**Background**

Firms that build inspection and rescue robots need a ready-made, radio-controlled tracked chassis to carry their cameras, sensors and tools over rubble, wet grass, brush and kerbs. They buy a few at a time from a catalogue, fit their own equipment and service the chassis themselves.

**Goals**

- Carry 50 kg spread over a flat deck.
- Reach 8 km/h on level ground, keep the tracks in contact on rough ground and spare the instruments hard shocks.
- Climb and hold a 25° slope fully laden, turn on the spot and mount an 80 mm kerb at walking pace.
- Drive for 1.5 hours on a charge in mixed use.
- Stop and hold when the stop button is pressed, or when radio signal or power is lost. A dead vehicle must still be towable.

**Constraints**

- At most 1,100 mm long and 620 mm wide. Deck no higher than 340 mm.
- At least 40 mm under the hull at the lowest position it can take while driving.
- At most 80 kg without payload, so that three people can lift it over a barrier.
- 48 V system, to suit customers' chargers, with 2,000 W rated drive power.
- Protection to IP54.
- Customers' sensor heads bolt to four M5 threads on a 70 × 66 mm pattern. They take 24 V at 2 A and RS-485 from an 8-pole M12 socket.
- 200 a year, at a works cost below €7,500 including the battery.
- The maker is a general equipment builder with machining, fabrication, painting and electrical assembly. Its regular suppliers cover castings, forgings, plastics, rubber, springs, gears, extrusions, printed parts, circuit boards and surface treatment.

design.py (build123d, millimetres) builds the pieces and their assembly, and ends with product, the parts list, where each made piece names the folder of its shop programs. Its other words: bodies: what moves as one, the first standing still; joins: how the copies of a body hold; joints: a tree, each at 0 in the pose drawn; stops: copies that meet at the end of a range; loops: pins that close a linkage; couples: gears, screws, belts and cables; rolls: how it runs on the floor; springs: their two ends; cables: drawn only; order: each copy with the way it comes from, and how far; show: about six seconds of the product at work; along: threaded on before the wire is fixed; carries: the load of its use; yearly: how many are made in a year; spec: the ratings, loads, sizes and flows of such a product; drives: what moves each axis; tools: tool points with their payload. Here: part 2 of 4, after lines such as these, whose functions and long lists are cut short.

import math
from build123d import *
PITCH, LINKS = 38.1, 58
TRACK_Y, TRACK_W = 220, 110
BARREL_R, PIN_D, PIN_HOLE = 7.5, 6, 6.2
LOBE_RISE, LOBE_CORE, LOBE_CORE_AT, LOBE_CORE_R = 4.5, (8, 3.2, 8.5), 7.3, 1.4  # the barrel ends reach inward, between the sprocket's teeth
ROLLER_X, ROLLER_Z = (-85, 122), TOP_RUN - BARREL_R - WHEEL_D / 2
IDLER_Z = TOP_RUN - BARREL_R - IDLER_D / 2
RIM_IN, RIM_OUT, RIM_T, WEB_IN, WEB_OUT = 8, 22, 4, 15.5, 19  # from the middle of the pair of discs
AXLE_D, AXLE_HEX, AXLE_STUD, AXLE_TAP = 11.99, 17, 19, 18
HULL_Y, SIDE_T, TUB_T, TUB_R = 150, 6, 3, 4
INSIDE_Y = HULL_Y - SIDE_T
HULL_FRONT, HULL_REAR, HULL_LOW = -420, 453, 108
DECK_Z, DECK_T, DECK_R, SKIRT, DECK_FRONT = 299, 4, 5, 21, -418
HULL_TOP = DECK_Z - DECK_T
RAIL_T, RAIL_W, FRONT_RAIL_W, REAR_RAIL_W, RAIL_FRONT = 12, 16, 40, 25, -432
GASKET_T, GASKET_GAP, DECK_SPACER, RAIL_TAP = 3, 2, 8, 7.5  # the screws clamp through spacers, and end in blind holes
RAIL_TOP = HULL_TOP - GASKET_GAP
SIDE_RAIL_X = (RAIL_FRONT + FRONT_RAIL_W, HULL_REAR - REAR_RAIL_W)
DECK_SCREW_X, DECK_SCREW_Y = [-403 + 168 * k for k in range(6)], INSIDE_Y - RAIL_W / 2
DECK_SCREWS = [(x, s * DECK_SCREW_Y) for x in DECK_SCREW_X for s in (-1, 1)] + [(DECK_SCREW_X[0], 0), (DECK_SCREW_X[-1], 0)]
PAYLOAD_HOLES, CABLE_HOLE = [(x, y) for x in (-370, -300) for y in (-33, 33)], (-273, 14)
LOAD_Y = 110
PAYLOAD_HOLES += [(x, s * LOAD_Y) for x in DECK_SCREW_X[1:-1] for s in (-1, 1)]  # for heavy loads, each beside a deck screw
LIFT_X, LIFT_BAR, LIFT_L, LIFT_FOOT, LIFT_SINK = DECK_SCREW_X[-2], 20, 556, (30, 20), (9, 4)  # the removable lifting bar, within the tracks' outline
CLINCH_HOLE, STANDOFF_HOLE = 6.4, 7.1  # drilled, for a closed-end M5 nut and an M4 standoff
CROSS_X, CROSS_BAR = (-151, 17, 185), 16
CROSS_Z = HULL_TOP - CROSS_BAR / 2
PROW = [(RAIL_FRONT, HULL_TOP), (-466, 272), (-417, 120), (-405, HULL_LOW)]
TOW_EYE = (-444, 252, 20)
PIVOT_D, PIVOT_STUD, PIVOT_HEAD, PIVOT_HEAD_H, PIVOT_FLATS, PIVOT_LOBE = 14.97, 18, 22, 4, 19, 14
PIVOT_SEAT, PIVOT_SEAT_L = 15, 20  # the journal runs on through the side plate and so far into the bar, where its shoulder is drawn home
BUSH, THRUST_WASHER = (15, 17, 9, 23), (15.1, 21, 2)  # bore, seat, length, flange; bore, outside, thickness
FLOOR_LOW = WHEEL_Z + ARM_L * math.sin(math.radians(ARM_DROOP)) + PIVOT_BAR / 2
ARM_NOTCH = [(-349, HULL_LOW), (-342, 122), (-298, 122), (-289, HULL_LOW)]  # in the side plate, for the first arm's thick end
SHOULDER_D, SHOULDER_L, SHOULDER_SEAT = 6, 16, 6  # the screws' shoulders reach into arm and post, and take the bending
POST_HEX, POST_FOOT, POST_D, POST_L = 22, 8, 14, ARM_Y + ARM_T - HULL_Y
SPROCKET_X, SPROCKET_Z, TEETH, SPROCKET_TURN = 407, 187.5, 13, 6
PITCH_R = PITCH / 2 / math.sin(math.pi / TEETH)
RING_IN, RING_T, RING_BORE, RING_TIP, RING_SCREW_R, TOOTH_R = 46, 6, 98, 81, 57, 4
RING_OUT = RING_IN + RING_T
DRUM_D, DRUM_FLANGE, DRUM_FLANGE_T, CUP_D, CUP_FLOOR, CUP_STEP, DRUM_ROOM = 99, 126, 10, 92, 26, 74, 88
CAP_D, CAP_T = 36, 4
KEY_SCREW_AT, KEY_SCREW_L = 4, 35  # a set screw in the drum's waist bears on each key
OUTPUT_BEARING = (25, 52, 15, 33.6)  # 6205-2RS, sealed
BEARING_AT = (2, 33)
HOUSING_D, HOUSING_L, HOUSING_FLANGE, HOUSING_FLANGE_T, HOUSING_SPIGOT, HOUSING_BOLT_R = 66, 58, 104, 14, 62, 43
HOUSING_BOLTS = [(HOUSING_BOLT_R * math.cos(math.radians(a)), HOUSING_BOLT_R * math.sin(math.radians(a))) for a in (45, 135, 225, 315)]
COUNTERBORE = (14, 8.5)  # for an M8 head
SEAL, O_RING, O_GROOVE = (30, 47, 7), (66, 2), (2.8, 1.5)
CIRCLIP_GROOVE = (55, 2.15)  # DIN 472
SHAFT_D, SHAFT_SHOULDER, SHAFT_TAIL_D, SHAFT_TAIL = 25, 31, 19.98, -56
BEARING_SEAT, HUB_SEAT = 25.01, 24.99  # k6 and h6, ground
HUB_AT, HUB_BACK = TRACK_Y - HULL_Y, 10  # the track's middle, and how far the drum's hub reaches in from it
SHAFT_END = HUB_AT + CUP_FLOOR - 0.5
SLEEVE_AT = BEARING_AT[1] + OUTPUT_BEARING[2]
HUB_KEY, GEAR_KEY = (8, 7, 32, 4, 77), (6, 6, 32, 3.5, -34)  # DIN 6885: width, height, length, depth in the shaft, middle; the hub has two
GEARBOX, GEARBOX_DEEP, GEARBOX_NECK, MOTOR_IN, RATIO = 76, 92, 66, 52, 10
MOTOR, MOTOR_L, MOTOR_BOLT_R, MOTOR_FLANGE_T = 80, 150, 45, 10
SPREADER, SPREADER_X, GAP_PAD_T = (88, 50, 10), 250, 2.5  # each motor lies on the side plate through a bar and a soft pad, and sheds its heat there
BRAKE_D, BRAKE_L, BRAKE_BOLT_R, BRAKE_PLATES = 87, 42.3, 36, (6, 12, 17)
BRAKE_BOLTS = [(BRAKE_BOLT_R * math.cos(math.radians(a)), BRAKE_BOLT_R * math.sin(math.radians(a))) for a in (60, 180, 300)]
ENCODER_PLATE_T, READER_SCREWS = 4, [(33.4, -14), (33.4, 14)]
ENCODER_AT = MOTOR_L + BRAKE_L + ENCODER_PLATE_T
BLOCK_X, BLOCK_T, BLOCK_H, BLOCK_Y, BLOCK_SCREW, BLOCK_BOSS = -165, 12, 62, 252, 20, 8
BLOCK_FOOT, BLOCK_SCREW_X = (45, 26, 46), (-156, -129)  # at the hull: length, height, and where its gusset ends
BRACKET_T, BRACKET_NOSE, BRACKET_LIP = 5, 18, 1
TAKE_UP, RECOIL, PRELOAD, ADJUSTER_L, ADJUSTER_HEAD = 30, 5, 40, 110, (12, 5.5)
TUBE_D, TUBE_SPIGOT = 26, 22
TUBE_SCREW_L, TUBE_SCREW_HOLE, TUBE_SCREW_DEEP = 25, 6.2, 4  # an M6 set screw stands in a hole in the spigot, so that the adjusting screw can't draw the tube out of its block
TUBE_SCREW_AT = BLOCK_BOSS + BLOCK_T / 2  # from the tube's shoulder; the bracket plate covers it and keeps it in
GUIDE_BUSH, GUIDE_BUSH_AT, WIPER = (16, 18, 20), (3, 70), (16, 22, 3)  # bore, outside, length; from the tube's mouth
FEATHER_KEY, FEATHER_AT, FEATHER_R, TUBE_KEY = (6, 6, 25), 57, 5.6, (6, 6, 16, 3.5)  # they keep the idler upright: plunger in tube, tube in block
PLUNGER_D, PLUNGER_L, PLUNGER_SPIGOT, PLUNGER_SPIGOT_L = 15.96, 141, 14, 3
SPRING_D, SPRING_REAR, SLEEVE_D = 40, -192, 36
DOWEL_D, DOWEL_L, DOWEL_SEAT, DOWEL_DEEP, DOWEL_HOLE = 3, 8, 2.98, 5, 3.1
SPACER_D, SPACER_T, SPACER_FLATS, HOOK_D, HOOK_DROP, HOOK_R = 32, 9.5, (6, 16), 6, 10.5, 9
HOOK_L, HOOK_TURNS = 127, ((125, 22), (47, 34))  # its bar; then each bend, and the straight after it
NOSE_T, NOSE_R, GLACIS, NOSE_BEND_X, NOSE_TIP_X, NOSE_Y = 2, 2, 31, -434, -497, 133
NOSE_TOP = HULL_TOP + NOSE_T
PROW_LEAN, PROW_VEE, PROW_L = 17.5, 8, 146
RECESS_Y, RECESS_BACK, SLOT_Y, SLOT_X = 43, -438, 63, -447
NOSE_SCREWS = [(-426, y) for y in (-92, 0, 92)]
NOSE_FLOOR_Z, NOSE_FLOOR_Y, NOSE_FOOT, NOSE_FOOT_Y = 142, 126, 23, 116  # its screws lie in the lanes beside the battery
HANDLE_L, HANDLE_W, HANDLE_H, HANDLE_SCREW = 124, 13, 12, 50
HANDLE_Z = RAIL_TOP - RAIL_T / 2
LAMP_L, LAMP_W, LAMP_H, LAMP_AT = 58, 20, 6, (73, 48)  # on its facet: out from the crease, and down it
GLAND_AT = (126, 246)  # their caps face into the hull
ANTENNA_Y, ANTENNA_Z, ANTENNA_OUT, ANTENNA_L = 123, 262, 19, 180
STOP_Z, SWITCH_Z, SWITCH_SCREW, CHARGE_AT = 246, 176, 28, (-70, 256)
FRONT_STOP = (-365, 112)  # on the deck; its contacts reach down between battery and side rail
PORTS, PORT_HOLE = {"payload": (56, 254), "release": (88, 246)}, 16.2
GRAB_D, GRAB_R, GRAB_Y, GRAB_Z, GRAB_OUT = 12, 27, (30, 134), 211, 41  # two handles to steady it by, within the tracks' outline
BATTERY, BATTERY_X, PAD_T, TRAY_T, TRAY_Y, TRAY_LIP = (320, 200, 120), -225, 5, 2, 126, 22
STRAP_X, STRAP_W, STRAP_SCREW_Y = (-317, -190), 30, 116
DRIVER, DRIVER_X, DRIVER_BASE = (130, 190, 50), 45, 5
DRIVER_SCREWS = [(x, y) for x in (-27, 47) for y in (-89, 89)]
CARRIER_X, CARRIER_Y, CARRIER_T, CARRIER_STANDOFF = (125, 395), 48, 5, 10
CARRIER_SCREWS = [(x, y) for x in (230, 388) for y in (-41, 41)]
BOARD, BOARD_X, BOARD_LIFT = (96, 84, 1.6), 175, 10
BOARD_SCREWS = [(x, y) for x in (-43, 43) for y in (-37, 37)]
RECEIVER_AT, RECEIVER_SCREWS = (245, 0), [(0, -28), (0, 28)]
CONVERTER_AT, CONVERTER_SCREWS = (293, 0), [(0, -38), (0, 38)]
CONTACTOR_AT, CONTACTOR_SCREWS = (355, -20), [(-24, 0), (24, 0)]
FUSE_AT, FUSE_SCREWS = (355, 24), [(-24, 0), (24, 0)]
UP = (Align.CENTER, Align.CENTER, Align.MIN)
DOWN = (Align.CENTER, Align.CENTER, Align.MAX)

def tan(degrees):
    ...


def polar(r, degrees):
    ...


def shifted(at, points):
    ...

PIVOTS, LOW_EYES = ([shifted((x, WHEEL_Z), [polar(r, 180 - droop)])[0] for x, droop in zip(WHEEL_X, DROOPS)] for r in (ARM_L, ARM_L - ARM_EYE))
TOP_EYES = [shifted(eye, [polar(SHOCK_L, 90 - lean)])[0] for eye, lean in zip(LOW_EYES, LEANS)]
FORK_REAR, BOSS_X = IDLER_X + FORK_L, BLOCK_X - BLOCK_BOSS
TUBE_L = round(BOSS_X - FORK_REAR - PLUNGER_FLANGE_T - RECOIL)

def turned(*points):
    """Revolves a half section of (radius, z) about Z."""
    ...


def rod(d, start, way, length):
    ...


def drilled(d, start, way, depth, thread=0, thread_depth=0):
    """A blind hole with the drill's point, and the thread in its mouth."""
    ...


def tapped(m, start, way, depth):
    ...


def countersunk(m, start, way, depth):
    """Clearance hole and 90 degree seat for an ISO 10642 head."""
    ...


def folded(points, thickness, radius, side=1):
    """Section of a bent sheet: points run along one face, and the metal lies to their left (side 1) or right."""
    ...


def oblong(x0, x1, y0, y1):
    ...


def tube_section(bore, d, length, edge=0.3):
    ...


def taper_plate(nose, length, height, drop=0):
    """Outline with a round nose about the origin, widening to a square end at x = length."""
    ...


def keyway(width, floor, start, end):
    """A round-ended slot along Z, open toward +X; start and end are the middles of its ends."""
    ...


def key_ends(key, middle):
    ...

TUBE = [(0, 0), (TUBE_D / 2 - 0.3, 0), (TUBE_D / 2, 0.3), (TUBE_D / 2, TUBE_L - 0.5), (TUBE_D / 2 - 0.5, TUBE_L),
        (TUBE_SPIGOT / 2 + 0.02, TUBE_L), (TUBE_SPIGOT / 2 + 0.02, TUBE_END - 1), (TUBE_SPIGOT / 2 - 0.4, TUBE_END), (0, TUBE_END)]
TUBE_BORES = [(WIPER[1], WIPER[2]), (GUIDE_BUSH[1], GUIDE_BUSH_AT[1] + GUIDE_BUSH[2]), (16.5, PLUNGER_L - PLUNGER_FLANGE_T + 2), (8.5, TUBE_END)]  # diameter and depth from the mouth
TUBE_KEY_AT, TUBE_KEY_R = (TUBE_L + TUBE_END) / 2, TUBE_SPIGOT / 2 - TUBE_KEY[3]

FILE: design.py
def make_guide_tube():
    """Its mouth at z = 0 is the recoil stop; the adjusting screw's head stops on its other end. The feather key fills its window."""
    with BuildPart() as tube:
        add(turned(*TUBE))
        for d, depth in TUBE_BORES:
            Cylinder(d / 2, depth, align=UP, mode=Mode.SUBTRACT)
        for (d, _), z in zip(TUBE_BORES, (0, WIPER[2])):
            with Locations((0, 0, z)):
                Cone(d / 2 + 0.4, d / 2, 0.4, align=UP, mode=Mode.SUBTRACT)
        add([keyway(FEATHER_KEY[0], FEATHER_R, *key_ends(FEATHER_KEY, FEATHER_AT)), keyway(TUBE_KEY[0], TUBE_KEY_R, *key_ends(TUBE_KEY, TUBE_KEY_AT))], mode=Mode.SUBTRACT)
        add(drilled(TUBE_SCREW_HOLE, (-TUBE_D / 2, 0, TUBE_L + TUBE_SCREW_AT), (1, 0, 0), (TUBE_D - TUBE_SPIGOT) / 2 + TUBE_SCREW_DEEP), mode=Mode.SUBTRACT)
    return tube.part


SLEEVE_L, SLEEVE_BORE = BOSS_X - SPRING_REAR, TUBE_D + 0.2
SPRING_SLEEVE = [(SLEEVE_BORE / 2, 0), (SLEEVE_D / 2, 0), (SLEEVE_D / 2, SLEEVE_L - 0.5), (SLEEVE_D / 2 - 0.5, SLEEVE_L), (SLEEVE_BORE / 2, SLEEVE_L)]


def make_spring_sleeve():
    """The spring's rear seat at z = 0. The guide tube centres the coil."""
    with BuildPart() as sleeve:
        add(turned(*SPRING_SLEEVE))
    return sleeve.part


BLOCK_TAP, BLOCK_KEYWAY = 18, TUBE_SPIGOT / 2 + 2.8
BLOCK_IN, BLOCK_OUT, BLOCK_BACK = TRACK_Y - HULL_Y, TRACK_Y - BLOCK_Y, BLOCK_BOSS + BLOCK_T
BLOCK_PLAN = [(BLOCK_OUT, BLOCK_BOSS), (BLOCK_IN, BLOCK_BOSS), (BLOCK_IN, BLOCK_BOSS + BLOCK_FOOT[0]), (BLOCK_IN - BLOCK_FOOT[1], BLOCK_BOSS + BLOCK_FOOT[0]), (BLOCK_IN - BLOCK_FOOT[2], BLOCK_BACK), (BLOCK_OUT, BLOCK_BACK)]
BLOCK_M8 = [(BLOCK_IN, s * BLOCK_SCREW, x - BOSS_X) for x in BLOCK_SCREW_X for s in (-1, 1)]
BLOCK_M6 = [(BLOCK_OUT, s * BLOCK_SCREW, BLOCK_BOSS + BLOCK_T / 2) for s in (-1, 1)]
BLOCK_FILLET = 10


def make_tensioner_block():
    """Z runs back along the guide tube from the boss's face, and X toward the hull."""
    with BuildPart() as block:
        with BuildSketch(Plane.XZ) as plan:
            Polygon(*BLOCK_PLAN, align=None)
            fillet(plan.vertices().sort_by_distance(BLOCK_PLAN[4])[0], BLOCK_FILLET)
        extrude(amount=BLOCK_H / 2, both=True)
        Cylinder(SLEEVE_D / 2, BLOCK_BOSS, align=UP)
        add(keyed_bore(TUBE_SPIGOT, TUBE_KEY[0], BLOCK_KEYWAY - TUBE_SPIGOT / 2, 0, BLOCK_BACK), mode=Mode.SUBTRACT)
        Cone(TUBE_SPIGOT / 2 + 0.5, TUBE_SPIGOT / 2, 0.5, align=UP, mode=Mode.SUBTRACT)
        add([*[tapped(8, at, (-1, 0, 0), BLOCK_TAP) for at in BLOCK_M8], *[tapped(6, at, (1, 0, 0), BLOCK_TAP) for at in BLOCK_M6]], mode=Mode.SUBTRACT)
        add(rod(6, (0, 0, TUBE_SCREW_AT), (-1, 0, 0), -BLOCK_OUT), mode=Mode.SUBTRACT)  # M6 for the tube's set screw
    return block.part


BRACKET_L, BRACKET_DROP = ROLLER_X[0] - BLOCK_X, IDLER_Z - ROLLER_Z
DOWEL_AT = (0, -HOOK_DROP)


def make_bracket_plate():
    """X runs forward from the first roller's axle."""
    with BuildPart() as plate:
        with BuildSketch():
            add(taper_plate(BRACKET_NOSE, BRACKET_L + BRACKET_LIP, BLOCK_H, BRACKET_DROP))
            Circle(8.5 / 2, mode=Mode.SUBTRACT)
            with Locations(DOWEL_AT):
                Circle(DOWEL_HOLE / 2, mode=Mode.SUBTRACT)
            with Locations(*[(BRACKET_L - BLOCK_T / 2, BRACKET_DROP + s * BLOCK_SCREW) for s in (-1, 1)]):
                Circle(6.6 / 2, mode=Mode.SUBTRACT)
            with BuildSketch(mode=Mode.PRIVATE) as windows:
                Polygon((17, 9), (17, -12), (41, -22), (41, 10), align=None)
                Polygon((47, 10), (47, -24), (60, -28), (60, 10), align=None)
                fillet(windows.vertices(), 2.5)
            add(windows.sketch, mode=Mode.SUBTRACT)
        extrude(amount=BRACKET_T)
    return plate.part


SPACER_L = BLOCK_Y - TRACK_Y - WEB_IN
ROLLER_SPACER = [(8.5 / 2, 0), (AXLE_HEX / 2 - 0.3, 0), (AXLE_HEX / 2, 0.3), (AXLE_HEX / 2, SPACER_L - SPACER_T), (SPACER_D / 2, SPACER_L - SPACER_T), (SPACER_D / 2, SPACER_L - 0.5), (SPACER_D / 2 - 0.5, SPACER_L), (8.5 / 2, SPACER_L)]
HOOK_Z, HOOK_ROOT, HOOK_SEAT = SPACER_L - SPACER_T / 2, 9, 6.1


def make_roller_spacer():
    """X points down; the hook runs through it under the screw, from flat to flat, and a dowel through both."""
    with BuildPart() as spacer:
        add(turned(*ROLLER_SPACER))
        with Locations(*[(SPACER_FLATS[0], s * (SPACER_FLATS[1] + SPACER_D) / 2, SPACER_L) for s in (-1, 1)]):
            Box(SPACER_D, SPACER_D, SPACER_T, align=(Align.MIN, Align.CENTER, Align.MAX), mode=Mode.SUBTRACT)
        add([rod(HOOK_SEAT, (HOOK_DROP, -SPACER_D, HOOK_Z), (0, 1, 0), 2 * SPACER_D), rod(DOWEL_SEAT, (HOOK_DROP, 0, SPACER_L), (0, 0, -1), SPACER_T)], mode=Mode.SUBTRACT)
    return spacer.part


def make_side_hook():
    """A guard rod of spring wire, which fends branches off the shocks: it runs along X, turns down, and comes forward again."""
    with BuildPart() as hook:
        with BuildLine() as path:
            leg = Line((0, 0), (HOOK_L, 0))
            for angle, length in HOOK_TURNS:
                turn = JernArc(leg @ 1, leg % 1, HOOK_R, -angle)
                leg = PolarLine(turn @ 1, length, direction=turn % 1)
        with BuildSketch(Plane.YZ):
            Circle(HOOK_D / 2)
        sweep(path=path.wire())
        with Locations((HOOK_ROOT, 0)):
            Hole(DOWEL_HOLE / 2)
    return hook.part


# ---------------------------------------------------------------- sprocket and output shaft
RING_SCREWS = [polar(RING_SCREW_R, 360 * (k + 0.5) / TEETH) for k in range(TEETH)]


def make_sprocket_ring():
    """A gap lies on +X. Each gap is as wide as a lobe swings while its link seats, and its flanks are parallel, so that the pull draws the lobe in."""
    swing, seat, root_r = polar(LOBE_RISE, 180 / TEETH)[1], PITCH_R - polar(LOBE_RISE, 180 / TEETH)[0], BARREL_R + 0.1
    with BuildPart() as ring:
        with BuildSketch() as teeth:
            Circle(RING_TIP)
            with PolarLocations(seat - root_r, TEETH):
                RectangleRounded(PITCH, 2 * (swing + root_r), root_r, align=(Align.MIN, Align.CENTER), mode=Mode.SUBTRACT)
            fillet([v for v in teeth.vertices() if abs(math.hypot(v.X, v.Y) - RING_TIP) < 0.01], TOOTH_R)
            Circle(RING_BORE / 2 + 0.15, mode=Mode.SUBTRACT)
        extrude(amount=RING_T)
        add([countersunk(4, (x, y, RING_T), (0, 0, -1), RING_T) for x, y in RING_SCREWS], mode=Mode.SUBTRACT)
    return ring.part


DRUM_HALF = [(DRUM_D / 2, RING_IN - DRUM_FLANGE_T), (DRUM_FLANGE / 2, RING_IN - DRUM_FLANGE_T), (DRUM_FLANGE / 2, RING_IN - 0.5), (DRUM_FLANGE / 2 - 0.5, RING_IN), (RING_BORE / 2, RING_IN), (RING_BORE / 2, RING_OUT - 0.5), (RING_BORE / 2 - 0.5, RING_OUT)]
DRUM_CUP = [(CUP_D / 2 + 0.8, RING_OUT), (CUP_D / 2, RING_OUT - 0.8), (CUP_D / 2, CUP_FLOOR + 7), (CUP_D / 2 - 3, CUP_FLOOR + 4), (CUP_STEP / 2, CUP_FLOOR + 4), (CUP_STEP / 2 - 4, CUP_FLOOR), (SHAFT_D / 2 + 0.5, CUP_FLOOR), (SHAFT_D / 2 + 0.01, CUP_FLOOR - 0.5)]
DRUM_BACK = [(DRUM_ROOM / 2 + 0.8, -RING_OUT), (DRUM_ROOM / 2, 0.8 - RING_OUT), (DRUM_ROOM / 2, -HUB_BACK - 3), (DRUM_ROOM / 2 - 3, -HUB_BACK), (SHAFT_D / 2 + 0.5, -HUB_BACK), (SHAFT_D / 2 + 0.01, 0.5 - HUB_BACK)]
DRUM_KEYWAY = SHAFT_D / 2 + 3.3


def make_sprocket_drum():
    """The track's middle plane is z = 0; the bearing housing reaches into its back."""
    with BuildPart() as drum:
        add(turned(*[(r, -z) for r, z in DRUM_HALF[::-1]], *DRUM_HALF, *DRUM_CUP, *DRUM_BACK[::-1]))
        Box(2 * DRUM_KEYWAY, HUB_KEY[0], 2 * CUP_FLOOR, mode=Mode.SUBTRACT)
        add(rod(6, (-DRUM_D, 0, KEY_SCREW_AT), (1, 0, 0), 2 * DRUM_D), mode=Mode.SUBTRACT)  # M6 over each key
        add([rod(4, (x, y, s * RING_IN), (0, 0, -s), DRUM_FLANGE_T) for x, y in RING_SCREWS for s in (-1, 1)], mode=Mode.SUBTRACT)
    return drum.part


END_CAP = tube_section(8.5, CAP_D, CAP_T, 0.6)
SEAL_SLEEVE = tube_section(SHAFT_D + 0.04, SEAL[0], HUB_AT - HUB_BACK - SLEEVE_AT, 0.6)
OUTER_SPACER = tube_section(OUTPUT_BEARING[1] - 6, OUTPUT_BEARING[1] - 0.1, BEARING_AT[1] - BEARING_AT[0] - OUTPUT_BEARING[2])


def make_outer_spacer():
    """Lies between the output bearings' outer rings, as the shaft's collar does between the inner ones."""
    with BuildPart() as spacer:
        add(turned(*OUTER_SPACER))
    return spacer.part


def make_end_cap():
    with BuildPart() as cap:
        add(turned(*END_CAP))
    return cap.part


def make_seal_sleeve():
    with BuildPart() as sleeve:
        add(turned(*SEAL_SLEEVE))
    return sleeve.part


SHAFT_TAP, SHOULDER_AT = 20, BEARING_AT[0] + OUTPUT_BEARING[2]
KEY_SEATS = [(GEAR_KEY, 10 - GEAR_KEY[3], 0), *[(HUB_KEY, SHAFT_D / 2 - HUB_KEY[3], turn) for turn in (0, 180)]]  # each key, its floor's distance from the axis, and its angle


def shaft_section(stock=0):
    seat, hub_ = BEARING_SEAT / 2 + stock, HUB_SEAT / 2 + stock
    return [(0, SHAFT_TAIL), (SHAFT_TAIL_D / 2 - 1, SHAFT_TAIL), (SHAFT_TAIL_D / 2, SHAFT_TAIL + 1), (SHAFT_TAIL_D / 2, 0), (SHAFT_D / 2 - 0.6, 0), (seat, 1), (seat, SHOULDER_AT), (SHAFT_SHOULDER / 2, SHOULDER_AT),
            (SHAFT_SHOULDER / 2, BEARING_AT[1]), (seat, BEARING_AT[1]), (seat, SLEEVE_AT), (hub_, SLEEVE_AT + 1), (hub_, SHAFT_END - 1), (SHAFT_D / 2 - 0.6, SHAFT_END), (0, SHAFT_END)]


def make_output_shaft():
    with BuildPart() as shaft:
        add(turned(*shaft_section()))
        add(tapped(8, (0, 0, SHAFT_END), (0, 0, -1), SHAFT_TAP), mode=Mode.SUBTRACT)
        add([keyway(key[0], floor, *key_ends(key, key[4])).rotate(Axis.Z, turn) for key, floor, turn in KEY_SEATS], mode=Mode.SUBTRACT)
    return shaft.part


HOUSING_BACK = 0.3 - SIDE_T
HOUSING_OUT = [(HOUSING_SPIGOT / 2 - 0.6, HOUSING_BACK), (HOUSING_SPIGOT / 2, HOUSING_BACK + 0.6), (HOUSING_SPIGOT / 2, 0), (HOUSING_FLANGE / 2, 0), (HOUSING_FLANGE / 2, HOUSING_FLANGE_T - 0.6), (HOUSING_FLANGE / 2 - 0.6, HOUSING_FLANGE_T),
               (HOUSING_D / 2, HOUSING_FLANGE_T), (HOUSING_D / 2, HOUSING_L - 1), (HOUSING_D / 2 - 1, HOUSING_L)]
HOUSING_BORE = [(OUTPUT_BEARING[1] / 2 + 0.5, HOUSING_BACK), (OUTPUT_BEARING[1] / 2, HOUSING_BACK + 0.9), (OUTPUT_BEARING[1] / 2, SLEEVE_AT), (SEAL[1] / 2, SLEEVE_AT), (SEAL[1] / 2, HOUSING_L - 1), (SEAL[1] / 2 + 0.35, HOUSING_L)]
O_GROOVE_R = (O_RING[0] + O_RING[1]) / 2


def make_bearing_housing():
    with BuildPart() as housing:
        add(turned(*HOUSING_OUT, *HOUSING_BORE[::-1]))
        with Locations((0, 0, BEARING_AT[0])):
            Cylinder(CIRCLIP_GROOVE[0] / 2, CIRCLIP_GROOVE[1], align=DOWN, mode=Mode.SUBTRACT)
        with BuildSketch():
            Circle(O_GROOVE_R + O_GROOVE[0] / 2)
            Circle(O_GROOVE_R - O_GROOVE[0] / 2, mode=Mode.SUBTRACT)
        extrude(amount=O_GROOVE[1], mode=Mode.SUBTRACT)
        with Locations(*[(x, y, HOUSING_FLANGE_T) for x, y in HOUSING_BOLTS]):
            CounterBoreHole(9 / 2, COUNTERBORE[0] / 2, COUNTERBORE[1], HOUSING_FLANGE_T)
    return housing.part


def make_encoder_plate():
    with BuildPart() as plate:
        with BuildSketch():
            Circle(BRAKE_D / 2)
            Circle(18, mode=Mode.SUBTRACT)
            with Locations(*BRAKE_BOLTS):
                Circle(4.5 / 2, mode=Mode.SUBTRACT)
            with Locations(*READER_SCREWS):
                Circle(3 / 2, mode=Mode.SUBTRACT)
        extrude(amount=ENCODER_PLATE_T)
    return plate.part


def make_heat_spreader():
    with BuildPart() as bar:
        Box(*SPREADER, align=UP)
    return bar.part


# ---------------------------------------------------------------- hull
def make_side_plate():
    """Drawn flat: its Y is the chassis' height."""
    with BuildPart() as plate:
        with BuildSketch() as outline:
            Polygon(*PROW, *ARM_NOTCH, (HULL_REAR - 25, HULL_LOW), (HULL_REAR, FLOOR_LOW), (HULL_REAR, HULL_TOP), align=None)
            with Locations(*PIVOTS):
                Circle(PIVOT_LOBE)
            with Locations((SPROCKET_X, SPROCKET_Z)):
                Circle(HOUSING_FLANGE / 2 + 2)
            fillet([v for v in outline.vertices() if v.Y < HULL_TOP - 1], 4)
            holes = [(*TOW_EYE[:2], TOW_EYE[2]), (SPROCKET_X, SPROCKET_Z, HOUSING_SPIGOT + 0.4)]
            holes += [(SPROCKET_X + x, SPROCKET_Z + z, 9) for x, z in HOUSING_BOLTS]
            holes += [(*at, PIVOT_SEAT) for at in PIVOTS] + [(*at, POST_D) for at in TOP_EYES]
            holes += [(x, ROLLER_Z, 10.4) for x in ROLLER_X] + [(x, CROSS_Z, 6.6) for x in CROSS_X]
            holes += [(x, IDLER_Z + s * BLOCK_SCREW, 8.4) for x in BLOCK_SCREW_X for s in (-1, 1)]
            for x, z, d in holes:
                with Locations((x, z)):
                    Circle(d / 2, mode=Mode.SUBTRACT)
        extrude(amount=SIDE_T)
    return plate.part


M5_NUTS = [(x, s * STRAP_SCREW_Y) for x in STRAP_X for s in (-1, 1)] + [(DRIVER_X + x, y) for x, y in DRIVER_SCREWS]
FLOOR_HOLES = [(x, y, CLINCH_HOLE) for x, y in M5_NUTS] + [(x, y, STANDOFF_HOLE) for x, y in CARRIER_SCREWS]
NOSE_FOOT_Z = NOSE_FLOOR_Z + NOSE_FOOT - 8
SWITCH_SCREWS = [(s * SWITCH_SCREW, SWITCH_Z) for s in (-1, 1)]


def make_hull_tub():
    """Front wall, floor and rear wall."""
    top = RAIL_TOP - RAIL_T
    rear = [(0, STOP_Z, 22.3), (0, SWITCH_Z, 32), (*CHARGE_AT, 20.2), *[(s * ANTENNA_Y, ANTENNA_Z, 6.5) for s in (-1, 1)], *[(y, z, 5.5) for y, z in SWITCH_SCREWS]]
    rear += [(*at, PORT_HOLE) for at in PORTS.values()] + [(s * y, GRAB_Z, GRAB_D + 0.1) for y in GRAB_Y for s in (-1, 1)]
    front = [(s * y, z, d) for y, z, d in ((*GLAND_AT, 12.2), (NOSE_FOOT_Y, NOSE_FOOT_Z, 5.5)) for s in (-1, 1)]
    with BuildPart() as tub:
        with BuildSketch(Plane.XZ):
            add(folded([(HULL_FRONT, top), (HULL_FRONT, FLOOR_LOW), (HULL_REAR, FLOOR_LOW), (HULL_REAR, top)], TUB_T, TUB_R))
        extrude(amount=INSIDE_Y, both=True)
        add([rod(d, (HULL_REAR, y, z), (-1, 0, 0), TUB_T) for y, z, d in rear], mode=Mode.SUBTRACT)
        add([rod(d, (HULL_FRONT, y, z), (1, 0, 0), TUB_T) for y, z, d in front], mode=Mode.SUBTRACT)
        add([rod(d, (x, y, FLOOR_LOW), (0, 0, 1), TUB_T) for x, y, d in FLOOR_HOLES], mode=Mode.SUBTRACT)
    return tub.part


def make_grab_handle():
    """Its legs start at the rear wall's inner face, and run out along X."""
    out, span = TUB_T + GRAB_OUT, GRAB_Y[1] - GRAB_Y[0]
    with BuildPart() as handle:
        with BuildLine() as path:
            FilletPolyline((0, 0), (out, 0), (out, span), (0, span), radius=GRAB_R)
        with BuildSketch(Plane.YZ):
            Circle(GRAB_D / 2)
        sweep(path=path.wire())
    return handle.part


# The rails are drawn with their tops at z = 0.
SIDE_RAIL_TAPS = [(x, 0) for x in DECK_SCREW_X[1:-1]]
FRONT_RAIL_TAPS, REAR_RAIL_TAPS = ([(x, y) for x, y in DECK_SCREWS if x == DECK_SCREW_X[k]] for k in (0, -1))
HANDLE_TAP = 15


def rail(x0, x1, half, taps):
    with BuildPart() as bar:
        with Locations(((x0 + x1) / 2, 0)):
            Box(x1 - x0, 2 * half, RAIL_T, align=DOWN)
        add([tapped(4, (x, y, 0), (0, 0, -1), RAIL_TAP) for x, y in taps], mode=Mode.SUBTRACT)
    return bar.part


def make_side_rail():
    with BuildPart() as bar:
        add(rail(*SIDE_RAIL_X, RAIL_W / 2, SIDE_RAIL_TAPS))
        add([rod(6.6, (x, -RAIL_W, CROSS_Z - RAIL_TOP), (0, 1, 0), 2 * RAIL_W) for x in CROSS_X], mode=Mode.SUBTRACT)
    return bar.part


def make_front_rail():
    with BuildPart() as bar:
        add(rail(RAIL_FRONT, SIDE_RAIL_X[0], INSIDE_Y, FRONT_RAIL_TAPS))
        add([rod(3, (x, y, 0), (0, 0, -1), RAIL_T) for x, y in NOSE_SCREWS], mode=Mode.SUBTRACT)  # M3, ahead of the front wall
        add([tapped(5, (RAIL_FRONT, s * HANDLE_SCREW, -RAIL_T / 2), (1, 0, 0), HANDLE_TAP) for s in (-1, 1)], mode=Mode.SUBTRACT)
    return bar.part


def make_rear_rail():
    return rail(SIDE_RAIL_X[1], HULL_REAR, INSIDE_Y, REAR_RAIL_TAPS)


def make_deck_gasket():
    with BuildPart() as gasket:
        with BuildSketch():
            Polygon(*oblong(RAIL_FRONT, HULL_REAR, -INSIDE_Y, INSIDE_Y), align=None)
            Polygon(*oblong(*SIDE_RAIL_X, RAIL_W - INSIDE_Y, INSIDE_Y - RAIL_W), align=None, mode=Mode.SUBTRACT)
            with Locations(*DECK_SCREWS, *NOSE_SCREWS):
                Circle(DECK_SPACER / 2, mode=Mode.SUBTRACT)
        extrude(amount=GASKET_T)
    return gasket.part


def make_deck():
    half = HULL_Y + DECK_R + DECK_T
    with BuildPart() as deck:
        with BuildSketch(Plane.YZ.offset(DECK_FRONT)):
            add(folded([(-half, DECK_Z - SKIRT), (-half, DECK_Z), (half, DECK_Z), (half, DECK_Z - SKIRT)], DECK_T, DECK_R, -1))
        extrude(amount=HULL_REAR - DECK_FRONT)
        add([countersunk(4, (x, y, DECK_Z), (0, 0, -1), DECK_T) for x, y in DECK_SCREWS], mode=Mode.SUBTRACT)
        with Locations(*[(x, y, DECK_Z) for x, y in PAYLOAD_HOLES]):
            Hole(CLINCH_HOLE / 2, DECK_T)
        with Locations((CABLE_HOLE[0], 0, DECK_Z)):
            Hole(CABLE_HOLE[1] / 2, DECK_T)
        with Locations((*FRONT_STOP, DECK_Z)):
            Hole(22.3 / 2, DECK_T)
    return deck.part


def make_lifting_bar():
    """Its feet stand on the deck at z = 0, and its ends reach out over the tracks."""
    top = LIFT_FOOT[1] + LIFT_BAR
    with BuildPart() as bar:
        with Locations((0, 0, LIFT_FOOT[1])):
            Box(LIFT_BAR, LIFT_L, LIFT_BAR, align=UP)
        fillet(bar.edges(), 4)
        with Locations(*[(0, s * LOAD_Y, 0) for s in (-1, 1)]):
            Box(LIFT_BAR, LIFT_FOOT[0], LIFT_FOOT[1] + LIFT_BAR / 2, align=UP)
        for s in (-1, 1):
            add([rod(5.5, (0, s * LOAD_Y, 0), (0, 0, 1), top), rod(LIFT_SINK[0], (0, s * LOAD_Y, top), (0, 0, -1), LIFT_SINK[1])], mode=Mode.SUBTRACT)
    return bar.part


# ---------------------------------------------------------------- nose
GLACIS_PLANE = Plane((NOSE_BEND_X, 0, NOSE_TOP), x_dir=(0, 1, 0), z_dir=(-math.sin(math.radians(GLACIS)), 0, math.cos(math.radians(GLACIS))))  # its Y runs down the slope
GLACIS_UNDER = GLACIS_PLANE.offset(-NOSE_T - 0.02)
TIP_Z = NOSE_TOP - (NOSE_BEND_X - NOSE_TIP_X) * tan(GLACIS) - (NOSE_T + 0.02) / math.cos(math.radians(GLACIS))
CREASE = Plane((NOSE_TIP_X, 0, TIP_Z), x_dir=(0, 1, 0), z_dir=(math.sin(math.radians(PROW_LEAN)), 0, -math.cos(math.radians(PROW_LEAN))))  # its Z runs down the crease, its Y to the rear


def facet(s):
    """The outer face of the prow's left (-1) or right half: X out from the crease, Z out of the sheet."""
    across, back = polar(1, PROW_VEE)
    return Plane(CREASE.origin, x_dir=CREASE.x_dir * s * across + CREASE.y_dir * back, z_dir=CREASE.x_dir * s * back - CREASE.y_dir * across)


def on_facet(s, out, down):
    return facet(s).origin + facet(s).x_dir * out + CREASE.z_dir * down


def facet_top(out):
    """How far down the crease a facet meets the underside of the glacis."""
    return -(on_facet(1, out, 0) - GLACIS_UNDER.origin).dot(GLACIS_UNDER.z_dir) / CREASE.z_dir.dot(GLACIS_UNDER.z_dir)


def cut_through(plane, points):
    """A cut square to a sheet's face."""
    face = Face(Wire.make_polygon([p + plane.z_dir for p in points]))
    return Solid.extrude(face, plane.z_dir * -(NOSE_T + 2))


def down_glacis(y, run):
    return GLACIS_PLANE.from_local_coords((y, run, 0))


def make_nose_top():
    cheek, tip = (GLACIS_PLANE.to_local_coords(on_facet(1, out, facet_top(out))) for out in (NOSE_Y, 0))
    slot = (NOSE_BEND_X - SLOT_X) / math.cos(math.radians(GLACIS))
    with BuildPart() as top:
        with BuildSketch(Plane.XZ):
            add(folded([(DECK_FRONT - 0.5, NOSE_TOP), (NOSE_BEND_X, NOSE_TOP), (down_glacis(0, tip.Y).X, down_glacis(0, tip.Y).Z)], NOSE_T, NOSE_R))
        extrude(amount=HULL_Y, both=True)
        for s in (-1, 1):
            corner = [(0, tip.Y), (cheek.X, cheek.Y), (HULL_Y, 3), (HULL_Y + 5, 3), (HULL_Y + 5, tip.Y + 5), (0, tip.Y + 5)]
            add(cut_through(GLACIS_PLANE, [down_glacis(s * y, run) for y, run in corner]), mode=Mode.SUBTRACT)
        window = [(RECESS_Y, tip.Y + 5), (RECESS_Y, slot), (SLOT_Y, slot), (SLOT_Y, 0)]
        add(cut_through(GLACIS_PLANE, [down_glacis(y, run) for y, run in window + [(-y, run) for y, run in window[::-1]]]), mode=Mode.SUBTRACT)
        with Locations((RAIL_FRONT + 0.5, 0, NOSE_TOP)):  # the handle's slot runs on through the bend
            Box(6, 2 * SLOT_Y, 12, align=(Align.MAX, Align.CENTER, Align.CENTER), mode=Mode.SUBTRACT)
        with Locations(*[(x, y, NOSE_TOP) for x, y in NOSE_SCREWS]):
            Hole(3.4 / 2, NOSE_T)
    return top.part


def make_nose_front():
    wing = polar(NOSE_Y, PROW_VEE)
    with BuildPart() as front:
        with BuildSketch(CREASE.offset(facet_top(NOSE_Y))):
            add(folded([(-wing[0], wing[1]), (0, 0), wing], NOSE_T, NOSE_R))
        extrude(amount=PROW_L - facet_top(NOSE_Y))
        with BuildSketch(CREASE):  # the top edge is square over the bend
            Rectangle(6, 12)
        extrude(amount=-20, mode=Mode.SUBTRACT)
        for s in (-1, 1):
            add(cut_through(facet(s), [on_facet(s, *p) for p in ((2, 0), (NOSE_Y, facet_top(NOSE_Y)), (NOSE_Y, -20), (2, -20))]), mode=Mode.SUBTRACT)
            add(rod(10.2, on_facet(s, *LAMP_AT), -facet(s).z_dir, NOSE_T), mode=Mode.SUBTRACT)
    return front.part


def behind_prow(y, z):
    """The x of the prow's inner face."""
    inner = facet(1).offset(-NOSE_T - 0.02)
    return inner.origin.X - ((y - inner.origin.Y) * inner.z_dir.Y + (z - inner.origin.Z) * inner.z_dir.Z) / inner.z_dir.X


RECESS_Z = TIP_Z - 2  # underside of its floor


def make_nose_recess():
    """The hand's room under the handle: a floor and two cheeks."""
    half = RECESS_Y + NOSE_T

    def roof(x):
        return GLACIS_UNDER.origin.Z + (x - GLACIS_UNDER.origin.X) * tan(GLACIS)

    start = behind_prow(half, RECESS_Z)
    with BuildPart() as recess:
        with BuildSketch(Plane.YZ.offset(RECESS_BACK)):
            add(folded([(-half, NOSE_TOP), (-half, RECESS_Z), (half, RECESS_Z), (half, NOSE_TOP)], NOSE_T, NOSE_R))
        extrude(amount=start - RECESS_BACK)
        with BuildSketch(Plane.XZ):
            Polygon((start, roof(start)), (SLOT_X, roof(SLOT_X)), (SLOT_X, HANDLE_Z - HANDLE_H / 2 - 1), (RECESS_BACK, HANDLE_Z - HANDLE_H / 2 - 1), (RECESS_BACK, NOSE_TOP), (start, NOSE_TOP), align=None)
        extrude(amount=half, both=True, mode=Mode.SUBTRACT)
        flat = RECESS_Y - NOSE_R
        with BuildSketch(Plane.XY.offset(RECESS_Z)):
            Polygon((behind_prow(0, RECESS_Z), 0), (behind_prow(flat, RECESS_Z), -flat), (start, -flat), (start, flat), (behind_prow(flat, RECESS_Z), flat), align=None)
        extrude(amount=NOSE_T)
    return recess.part


def make_nose_floor():
    with BuildPart() as floor:
        with BuildSketch(Plane.XZ):
            add(folded([(NOSE_TIP_X, NOSE_FLOOR_Z), (HULL_FRONT, NOSE_FLOOR_Z), (HULL_FRONT, NOSE_FLOOR_Z + NOSE_FOOT)], NOSE_T, NOSE_R))
        extrude(amount=NOSE_FLOOR_Y, both=True)
        with BuildSketch(Plane.XY.offset(NOSE_FLOOR_Z)):
            edge = behind_prow(NOSE_FLOOR_Y, NOSE_FLOOR_Z)
            Polygon((NOSE_TIP_X, -NOSE_FLOOR_Y), (edge, -NOSE_FLOOR_Y), (behind_prow(0, NOSE_FLOOR_Z), 0), (edge, NOSE_FLOOR_Y), (NOSE_TIP_X, NOSE_FLOOR_Y), align=None)
        extrude(amount=NOSE_T, mode=Mode.SUBTRACT)
        add([rod(CLINCH_HOLE, (HULL_FRONT, s * NOSE_FOOT_Y, NOSE_FOOT_Z), (-1, 0, 0), NOSE_T) for s in (-1, 1)], mode=Mode.SUBTRACT)
    return floor.part


HANDLE_CORNER, HANDLE_EDGE, HANDLE_SINK = 6, 1, (9, 5.5)

def make_handle():
    """Its back at x = 0 lies on the front rail."""
    with BuildPart() as handle:
        Box(HANDLE_W, HANDLE_L, HANDLE_H, align=(Align.MAX, Align.CENTER, Align.CENTER))
        fillet(handle.edges().filter_by(Axis.Z).group_by(Axis.X)[0], HANDLE_CORNER)
        chamfer(handle.faces().filter_by(Axis.Z).edges(), HANDLE_EDGE)
        for s in (-1, 1):
            add([rod(5.5, (0, s * HANDLE_SCREW, 0), (-1, 0, 0), HANDLE_W), rod(HANDLE_SINK[0], (-HANDLE_W, s * HANDLE_SCREW, 0), (1, 0, 0), HANDLE_SINK[1])], mode=Mode.SUBTRACT)
    return handle.part


# ---------------------------------------------------------------- mounts for the electrics
def make_battery_tray():
    half = BATTERY[0] / 2 + TRAY_T + 0.5
    with BuildPart() as tray:
        with BuildSketch(Plane.XZ):
            add(folded([(-half, TRAY_LIP), (-half, 0), (half, 0), (half, TRAY_LIP)], TRAY_T, TRAY_T))
        extrude(amount=TRAY_Y, both=True)
        with Locations(*[(x - BATTERY_X, s * STRAP_SCREW_Y, TRAY_T) for x in STRAP_X for s in (-1, 1)]):
            Hole(5.5 / 2, TRAY_T)
    return tray.part


def make_battery_pad():
    with BuildPart() as pad:
        Box(BATTERY[0] - 10, BATTERY[1] - 10, PAD_T + 1, align=UP)  # the straps squeeze it by 1
    return pad.part


def make_battery_strap():
    half, top = BATTERY[1] / 2 + 0.5, PAD_T + BATTERY[2]
    with BuildPart() as strap:
        with BuildSketch(Plane.YZ):
            add(folded([(-TRAY_Y, 0), (-half, 0), (-half, top), (half, top), (half, 0), (TRAY_Y, 0)], TRAY_T, TRAY_T))
        extrude(amount=STRAP_W / 2, both=True)
        with Locations(*[(0, s * STRAP_SCREW_Y, TRAY_T) for s in (-1, 1)]):
            Hole(6 / 2, TRAY_T)
    return strap.part


CARRIER_M3 = shifted((BOARD_X, 0), BOARD_SCREWS)
CARRIER_M4 = shifted(RECEIVER_AT, RECEIVER_SCREWS) + shifted(CONVERTER_AT, CONVERTER_SCREWS) + shifted(CONTACTOR_AT, CONTACTOR_SCREWS) + shifted(FUSE_AT, FUSE_SCREWS)


def make_carrier():
    with BuildPart() as carrier:
        with BuildSketch():
            with Locations((sum(CARRIER_X) / 2, 0)):
                RectangleRounded(CARRIER_X[1] - CARRIER_X[0], 2 * CARRIER_Y, 4)
            for places, d in ((CARRIER_SCREWS, 4.5), (CARRIER_M3, 3), (CARRIER_M4, 4)):
                with Locations(*places):
                    Circle(d / 2, mode=Mode.SUBTRACT)
        extrude(amount=CARRIER_T)
    return carrier.part


def make_control_board():
    with BuildPart() as board:
        with BuildSketch():
            Rectangle(*BOARD[:2])
            with Locations(*BOARD_SCREWS):
                Circle(3.2 / 2, mode=Mode.SUBTRACT)
        extrude(amount=BOARD[2])
    return board.part


# ---------------------------------------------------------------- bought fasteners and bearings
CAP_HEADS = {3: (5.5, 3), 4: (7, 4), 5: (8.5, 5), 6: (10, 6), 8: (13, 8)}  # ISO 4762
BUTTON_HEADS = {3: (5.7, 1.65), 4: (7.6, 2.2), 5: (9.5, 2.75), 6: (10.5, 3.3), 8: (14, 4.4)}  # ISO 7380
CAP_KEYS, SMALL_KEYS = {3: 2.5, 4: 3, 5: 4, 6: 5, 8: 6}, {3: 2, 4: 2.5, 5: 3, 6: 4, 8: 5, 10: 6}


def hexagon(flats, z, height):
    with BuildPart(mode=Mode.PRIVATE) as prism:
        with BuildSketch(Plane.XY.offset(z)):
            RegularPolygon(flats / 2, 6, major_radius=False)
        extrude(amount=height)
    return prism.part


def shank(m, length):
    return [(0, -length), (0.4 * m, -length), (m / 2, 0.1 * m - length)]


def make_cap_screw(m, length):
    d, h = CAP_HEADS[m]
    with BuildPart() as screw:
        add(turned(*shank(m, length), (m / 2, 0), (d / 2, 0), (d / 2, 0.9 * h), (d / 2 - 0.1 * h, h), (0, h)))
        add(hexagon(CAP_KEYS[m], h, -h / 2), mode=Mode.SUBTRACT)
    return screw.part


def make_button_screw(m, length):
    d, h = BUTTON_HEADS[m]
    with BuildPart() as screw:
        with BuildSketch(Plane.XZ):
            with BuildLine():
                Polyline((0.3 * d, h), (0, h), *shank(m, length), (m / 2, 0), (d / 2, 0), (d / 2, h / 5))
                RadiusArc((d / 2, h / 5), (0.3 * d, h), -d / 2)
            make_face()
        revolve(axis=Axis.Z)
        add(hexagon(SMALL_KEYS[m], h, -0.6 * h), mode=Mode.SUBTRACT)
    return screw.part


def make_sunk_screw(m, length):
    with BuildPart() as screw:
        add(turned(*shank(m, length), (m / 2, -0.62 * m), (1.12 * m, 0), (0, 0)))
        add(hexagon(SMALL_KEYS[m], 0, -0.4 * m), mode=Mode.SUBTRACT)
    return screw.part


def make_disc_screw():
    with BuildPart() as screw:
        add(turned((0, -32), (0.35, -32), (1.75, -29.2), (1.75, 0), (3.3, 0), (3.3, 1.7), (2.25, 2.9), (0, 2.9)))
        with Locations((0, 0, 2.9)):
            Box(3.6, 0.8, 1.6, align=DOWN, mode=Mode.SUBTRACT)
            Box(0.8, 3.6, 1.6, align=DOWN, mode=Mode.SUBTRACT)
    return screw.part


def make_shoulder_screw():
    r, top = SHOULDER_D / 2 - 0.01, SHOULDER_L + 4.5
    with BuildPart() as screw:
        add(turned(*shank(5, 9.5), (2.5, -2.4), (1.93, -2.4), (1.93, 0), (r, 0), (r, SHOULDER_L), (5, SHOULDER_L), (5, top - 0.4), (4.6, top), (0, top)))
        add(hexagon(3, top, -2.4), mode=Mode.SUBTRACT)
    return screw.part


def make_pin(d, length):
    with BuildPart() as pin:
        Cylinder(d / 2, length, align=UP)
        chamfer(pin.edges().filter_by(GeomType.CIRCLE), d / 10)
    return pin.part


def make_set_screw(m, length):
    with BuildPart() as screw:
        add(turned(*shank(m, length), (m / 2, 0), (0, 0)))
        add(hexagon(m / 2, 0, -0.6 * m), mode=Mode.SUBTRACT)
    return screw.part


def make_adjusting_screw():
    """Its small head passes between the first roller's discs on recoil."""
    with BuildPart() as screw:
        add([turned(*shank(8, ADJUSTER_L), (4, 0), (0, 0)), hexagon(ADJUSTER_HEAD[0], 0, ADJUSTER_HEAD[1])])
    return screw.part


def make_nut(m, flats, height, collar=0):
    with BuildPart() as nut:
        add(hexagon(flats, 0, height))
        if collar:
            add(turned((0, height), (flats / 2 - 0.5, height), (flats / 2 - 1.6, height + collar), (0, height + collar)))
        Hole(m / 2)
    return nut.part


def make_ring(bore, d, height):
    """A washer, a standoff or a bearing's ring."""
    with BuildPart() as ring:
        Cylinder(d / 2, height, align=UP)
        Hole(bore / 2)
    return ring.part


def make_inner_ring(bearing):
    return make_ring(bearing[0], bearing[3], bearing[2])


def make_outer_ring(bearing):
    with BuildPart() as ring:
        add(turned(*tube_section(bearing[3] + 0.6, bearing[1], bearing[2])))
    return ring.part


CLINCH_THREAD = (-0.9, 6.1)


def make_clinch_nut():
    """M5 with a closed end; its flange lies on z = 0."""
    r, (mouth, end) = CLINCH_HOLE / 2, CLINCH_THREAD
    with BuildPart() as nut:
        add(turned((2.5, mouth), (r, mouth), (r, 0), (4.35, 0), (4.35, 2), (r, 2), (r, 9.5), (r - 0.5, 10), (0, 10), (0, end + 2), (2.5, end)))
    return nut.part


BONDED_SEAL, BONDED_LIP = (5.7, 6.8, 9, 1), 0.15  # for M5: lip's bore, ring's bore, outside, thickness; the lip stands proud until it is tightened


def make_seal_lip():
    r, web, _, t = (BONDED_SEAL[0] / 2, BONDED_SEAL[1] / 2, *BONDED_SEAL[2:])
    crest = (r + (web - r) / 4, r + (web - r) / 2)
    with BuildPart() as lip:
        add(turned((r, 0.3 * t), *[(x, -BONDED_LIP) for x in crest], (web, 0), (web, t), *[(x, t + BONDED_LIP) for x in crest[::-1]], (r, 0.7 * t)))
    return lip.part


def make_board_standoff():
    with BuildPart() as standoff:
        add(hexagon(5.5, 0, BOARD_LIFT))
        Cylinder(1.5, 6, align=DOWN)
        add(rod(3, (0, 0, BOARD_LIFT), (0, 0, -1), 6), mode=Mode.SUBTRACT)
    return standoff.part


def make_bush():
    bore, seat, length, flange = BUSH
    with BuildPart() as bush:
        add(turned((bore / 2, 1), (flange / 2, 1), (flange / 2, 0), (seat / 2, 0), (seat / 2, 1 - length), (bore / 2, 1 - length)))
    return bush.part


def make_wiper():
    """Its lip scrapes the plunger at z = 0."""
    r, outer, w = PLUNGER_D / 2, WIPER[1] / 2, WIPER[2]
    with BuildPart() as wiper:
        add(turned((r, 0.2), (r + 0.5, 0.2), (r + 1.5, 1.6), (outer - 0.8, 1.6), (outer - 0.8, 0.2), (outer, 0.2), (outer, w), (r + 0.8, w), (r, 0.8)))
    return wiper.part


def make_gap_pad():
    with BuildPart() as pad:
        Box(*SPREADER[:2], GAP_PAD_T, align=UP)  # the motor squeezes it by a fifth
    return pad.part


def make_key(key):
    with BuildPart() as bar:
        with BuildSketch():
            SlotOverall(key[2], key[0])
        extrude(amount=key[1])
    return bar.part


def make_circlip():
    outer, width, lug, gap = CIRCLIP_GROOVE[0] / 2, 4.7, 6.7, 7.6
    with BuildPart() as ring:
        with BuildSketch():
            Circle(outer)
            with Locations((0, -0.2 * width)):
                Circle(outer - 0.8 * width, mode=Mode.SUBTRACT)
            with PolarLocations(outer - lug / 2 - 0.1, 2, start_angle=253, angular_range=34, endpoint=True):
                Circle(lug / 2)
                Circle(1.25, mode=Mode.SUBTRACT)
            Rectangle(gap - 0.4, 2 * outer, align=(Align.CENTER, Align.MAX), mode=Mode.SUBTRACT)
        extrude(amount=2)
    return ring.part


def make_shaft_seal():
    """Its air side is at z = 0."""
    r, outer, w = SEAL[0] / 2, SEAL[1] / 2, SEAL[2]
    case = [(outer - 0.6, 0), (outer, 0.7), (outer, w - 0.7), (outer - 0.6, w), (outer - 2, w), (outer - 2.4, 2)]
    lips = [(r + 2.1, 2), (r + 2.1, 4), (r + 2.9, 4.6), (r + 2.1, 6.6), (r + 1.6, 6.6), (r, 5), (r + 1.4, 1.3), (r, 0.7), (r, 0.3), (r + 1.5, 0)]
    with BuildPart() as seal:
        add(turned(*case, *lips))
    return seal.part


def make_o_ring():
    with BuildPart() as ring:
        Torus(O_GROOVE_R, O_RING[1] / 2)
    return ring.part


# ---------------------------------------------------------------- bought drive units
MOTOR_BOLTS = [polar(MOTOR_BOLT_R, a) for a in (45, 135, 225, 315)]
MOTOR_SHAFT, MOTOR_SHAFT_L, MOTOR_PILOT, MOTOR_KEY, MOTOR_FLAT, ENCODER_BORE = 14, 30, 50, (5, 2.3), 50, 12
GEAR_TAP, JUNCTION = 16, (57, 44, 20, 60)  # the motor's junction box: top, width, from and to behind the flange
INPUT_AXIS = Plane((-GEARBOX_NECK, 0, -MOTOR_IN), x_dir=(0, 1, 0), z_dir=(1, 0, 0))


def gearbox_output(play=0):
    return turned((0, 3), (17.5 + play, 3), (17.5 + play, -10 + play), (25 + play, -10 + play), (25 + play, -25 - play), (17.5 + play, -25 - play), (17.5 + play, -70 - play), (0, -70 - play))


def gearbox_input(play=0):
    end = GEARBOX_NECK - 18.5
    return turned((0, 3), (14 + play, 3), (14 + play, 10 - play), (19 + play, 10 - play), (19 + play, 22 + play), (14 + play, 22 + play), (14 + play, 36 + play), (7 + play, 36 + play), (7 + play, end + play), (0, end + play))


def make_gearbox_case():
    """Z is the output's axis, from the face that lies on the side plate; the motor stands toward -X."""
    with BuildPart() as case:
        with BuildSketch():
            RectangleRounded(GEARBOX, GEARBOX, 3)
        extrude(amount=-GEARBOX_DEEP)
        Cylinder(OUTPUT_BEARING[1] / 2 - 0.02, 3, align=UP)
        with BuildSketch(INPUT_AXIS):
            RectangleRounded(MOTOR, MOTOR, 5)
        extrude(amount=GEAR_TAP + 4)
        add(rod(GEARBOX - 4, INPUT_AXIS.origin, INPUT_AXIS.z_dir, GEARBOX_NECK - GEARBOX / 2))
        add([gearbox_output(0.04), INPUT_AXIS * gearbox_input(0.04), rod(MOTOR_PILOT + 0.04, INPUT_AXIS.origin, INPUT_AXIS.z_dir, 3)], mode=Mode.SUBTRACT)
        add([rod(8, (x, y, 0), (0, 0, -1), GEAR_TAP) for x, y in HOUSING_BOLTS], mode=Mode.SUBTRACT)
        add([rod(6, INPUT_AXIS.from_local_coords((x, y, 0)), INPUT_AXIS.z_dir, GEAR_TAP) for x, y in MOTOR_BOLTS], mode=Mode.SUBTRACT)
    return case.part


def keyed_bore(d, key_width, key_depth, z, length):
    """A hub's bore with its keyway toward +X."""
    with BuildPart(mode=Mode.PRIVATE) as bore:
        with BuildSketch(Plane.XY.offset(z)):
            Circle(d / 2)
            Rectangle(d / 2 + key_depth, key_width, align=(Align.MIN, Align.CENTER))
        extrude(amount=length)
    return bore.part


def make_gearbox_output():
    with BuildPart() as output:
        add(gearbox_output())
        add(keyed_bore(20, GEAR_KEY[0], 2.8, 3, -60), mode=Mode.SUBTRACT)
    return output.part


def make_gearbox_input():
    with BuildPart() as hub:
        add(gearbox_input())
        add(keyed_bore(MOTOR_SHAFT, *MOTOR_KEY, 3, MOTOR_SHAFT_L), mode=Mode.SUBTRACT)
    return hub.part


def motor_core(play=0):
    return turned((0, MOTOR_SHAFT_L), (MOTOR_SHAFT / 2 + play, MOTOR_SHAFT_L), (MOTOR_SHAFT / 2 + play, -20 + play), (22 + play, -20 + play), (22 + play, 25 - MOTOR_L - play), (MOTOR_SHAFT / 2 + play, 25 - MOTOR_L - play),
                  (MOTOR_SHAFT / 2 + play, -ENCODER_AT), (ENCODER_BORE / 2, -ENCODER_AT), (ENCODER_BORE / 2, -ENCODER_AT - 19), (0, -ENCODER_AT - 19))


def make_motor_stator():
    """Z is the shaft, from the flange's face; X is up."""
    top, width, start, end = JUNCTION
    with BuildPart() as stator:
        with BuildSketch():
            RectangleRounded(MOTOR, MOTOR, 5)
            with Locations(*MOTOR_BOLTS):
                Circle(6.6 / 2, mode=Mode.SUBTRACT)
        extrude(amount=-MOTOR_FLANGE_T)
        with BuildSketch():  # the square case is notched at its corners for the screws
            Rectangle(MOTOR, MOTOR_FLAT)
            Rectangle(MOTOR_FLAT, MOTOR)
        extrude(amount=-MOTOR_L)
        add([rod(MOTOR_PILOT, (0, 0, 0), (0, 0, 1), 2.5), rod(MOTOR + 2, (0, 0, -MOTOR_L), (0, 0, 1), 14)])
        with Locations((0, 0, -start)):
            Box(top, width, end - start, align=(Align.MIN, Align.CENTER, Align.MAX))
        add([motor_core(0.04), *[rod(4, (x, y, -MOTOR_L), (0, 0, 1), 12) for x, y in BRAKE_BOLTS]], mode=Mode.SUBTRACT)
    return stator.part


def make_motor_rotor():
    """With its keys for the gearbox and the brake."""
    with BuildPart() as rotor:
        add(motor_core())
        with Locations((0, 0, 16), (0, 0, -MOTOR_L - 15)):
            Box(MOTOR_SHAFT / 2 + 2, MOTOR_KEY[0], 16, align=(Align.MIN, Align.CENTER, Align.CENTER))
    return rotor.part


BRAKE_HUB, BRAKE_SLEEVE, BRAKE_GAP, BRAKE_LEADS = 24, 8, 0.2, 25


def brake_bars(d, z, length):
    return [rod(d, (x, y, z), (0, 0, 1), length) for x, y in BRAKE_BOLTS]


def make_brake_body():
    coil = BRAKE_PLATES[2] + BRAKE_GAP
    with BuildPart() as body:
        add([rod(BRAKE_D, (0, 0, 0), (0, 0, 1), BRAKE_PLATES[0]), rod(BRAKE_D, (0, 0, coil), (0, 0, 1), BRAKE_L - coil), *brake_bars(BRAKE_SLEEVE, 0, coil)])
        chamfer(body.edges().group_by(Axis.Z)[-1], 0.8)
        Hole(BRAKE_HUB / 2 + 0.5)
        add(brake_bars(4.3, 0, BRAKE_L), mode=Mode.SUBTRACT)
    return body.part


def make_brake_plate():
    """The armature, drawn to the coil as it is while driving."""
    with BuildPart() as plate:
        add(rod(BRAKE_D - 1, (0, 0, BRAKE_PLATES[1] + BRAKE_GAP), (0, 0, 1), BRAKE_PLATES[2] - BRAKE_PLATES[1]))
        add([rod(BRAKE_HUB + 1, (0, 0, 0), (0, 0, 1), BRAKE_L), *brake_bars(BRAKE_SLEEVE + 0.4, 0, BRAKE_L)], mode=Mode.SUBTRACT)
    return plate.part


def make_brake_rotor():
    with BuildPart() as rotor:
        with Locations((0, 0, BRAKE_PLATES[0] + BRAKE_GAP / 2)):
            Cylinder(BRAKE_BOLT_R - BRAKE_SLEEVE / 2 - 1, BRAKE_PLATES[1] - BRAKE_PLATES[0], align=UP)
            Cylinder(BRAKE_HUB / 2, 18, align=UP)
        add(keyed_bore(MOTOR_SHAFT, *MOTOR_KEY, 0, BRAKE_L), mode=Mode.SUBTRACT)
    return rotor.part


ENCODER_D, ENCODER_HUB, ENCODER_H, ENCODER_SET, READER, READER_SEAT = 31.83, 22, 18, 14, (25, 35, 10), 6.8
READER_FACE = ENCODER_D / 2 + 0.5


def make_encoder_reader():
    with BuildPart() as reader:
        with Locations((READER_FACE, 0, 0)):
            Box(*READER, align=(Align.MIN, Align.CENTER, Align.MIN))
        fillet(reader.edges().filter_by(Axis.Z), 1.5)
        for width, depth in ((3.4, READER[2]), (5.8, READER[2] - READER_SEAT)):
            with BuildSketch(Plane.XY.offset(READER[2])):
                with Locations(*READER_SCREWS):
                    SlotCenterToCenter(2, width)
            extrude(amount=-depth, mode=Mode.SUBTRACT)
        add(rod(6.9, (READER_FACE + READER[0], 0, READER[2] / 2), (1, 0, 0), 4))
    return reader.part


def make_encoder_ring():
    with BuildPart() as ring:
        Cylinder(ENCODER_D / 2, READER[2], align=UP)
        Cylinder(ENCODER_HUB / 2, ENCODER_H, align=UP)
        Hole(ENCODER_BORE / 2)
        add([rod(3, (0, 0, ENCODER_SET), way, ENCODER_HUB) for way in ((1, 0, 0), (0, 1, 0))], mode=Mode.SUBTRACT)
    return ring.part


# ---------------------------------------------------------------- bought electrics
LAMP_STUD, LENS = 12, (50, 13, 2)


def make_lamp_bezel():
    with BuildPart() as bezel:
        with BuildSketch():
            SlotOverall(LAMP_L, LAMP_W)
        extrude(amount=LAMP_H)
        fillet(bezel.edges().group_by(Axis.Z)[-1], 2.5)
        with BuildSketch(Plane.XY.offset(LAMP_H)):
            SlotOverall(*LENS[:2])
        extrude(amount=-LENS[2], mode=Mode.SUBTRACT)
        Cylinder(5, LAMP_STUD, align=DOWN)
    return bezel.part


def make_lamp_lens():
    with BuildPart() as lens:
        with BuildSketch(Plane.XY.offset(LAMP_H - LENS[2])):
            SlotOverall(*LENS[:2])
        extrude(amount=LENS[2] + 1.5)
        fillet(lens.edges().group_by(Axis.Z)[-1], 1.4)
    return lens.part


SMA_D, SMA_OUT, SMA_NUT, SMA_BACK, ANTENNA_D, ANTENNA_TIP = 6.35, 8, 2, 12, 13, 6  # SMA: 1/4-36


def make_antenna():
    """Z runs out from the rear wall; the whip rises along X from its knuckle."""
    upright = Plane((0, 0, ANTENNA_OUT), z_dir=(1, 0, 0))
    with BuildPart() as antenna:
        add(upright * turned((0, -ANTENNA_D / 2), (ANTENNA_D / 2, -ANTENNA_D / 2), (ANTENNA_D / 2, 40), (ANTENNA_TIP / 2, ANTENNA_L), (0, ANTENNA_L)))
        fillet(antenna.edges().filter_by(GeomType.CIRCLE).group_by(Axis.X)[-1], 2.5)
        fillet(antenna.edges().filter_by(GeomType.CIRCLE).group_by(Axis.X)[0], 3)
        add(rod(10, (0, 0, SMA_NUT + 0.5), (0, 0, 1), ANTENNA_OUT - SMA_NUT - 0.5))
        Cylinder(SMA_D / 2, SMA_OUT, align=UP, mode=Mode.SUBTRACT)
    return antenna.part


def make_antenna_socket():
    with BuildPart() as socket:
        add([rod(SMA_D, (0, 0, -TUB_T), (0, 0, 1), TUB_T + SMA_OUT), hexagon(8, -TUB_T, -3), rod(4, (0, 0, -SMA_BACK), (0, 0, 1), SMA_BACK - TUB_T)])
    return socket.part


STOP_D, STOP_COLLAR, STOP_THREAD, STOP_DEEP, STOP_TRAVEL, STOP_RISE = 22, 29.5, 13, 47, 5, 39
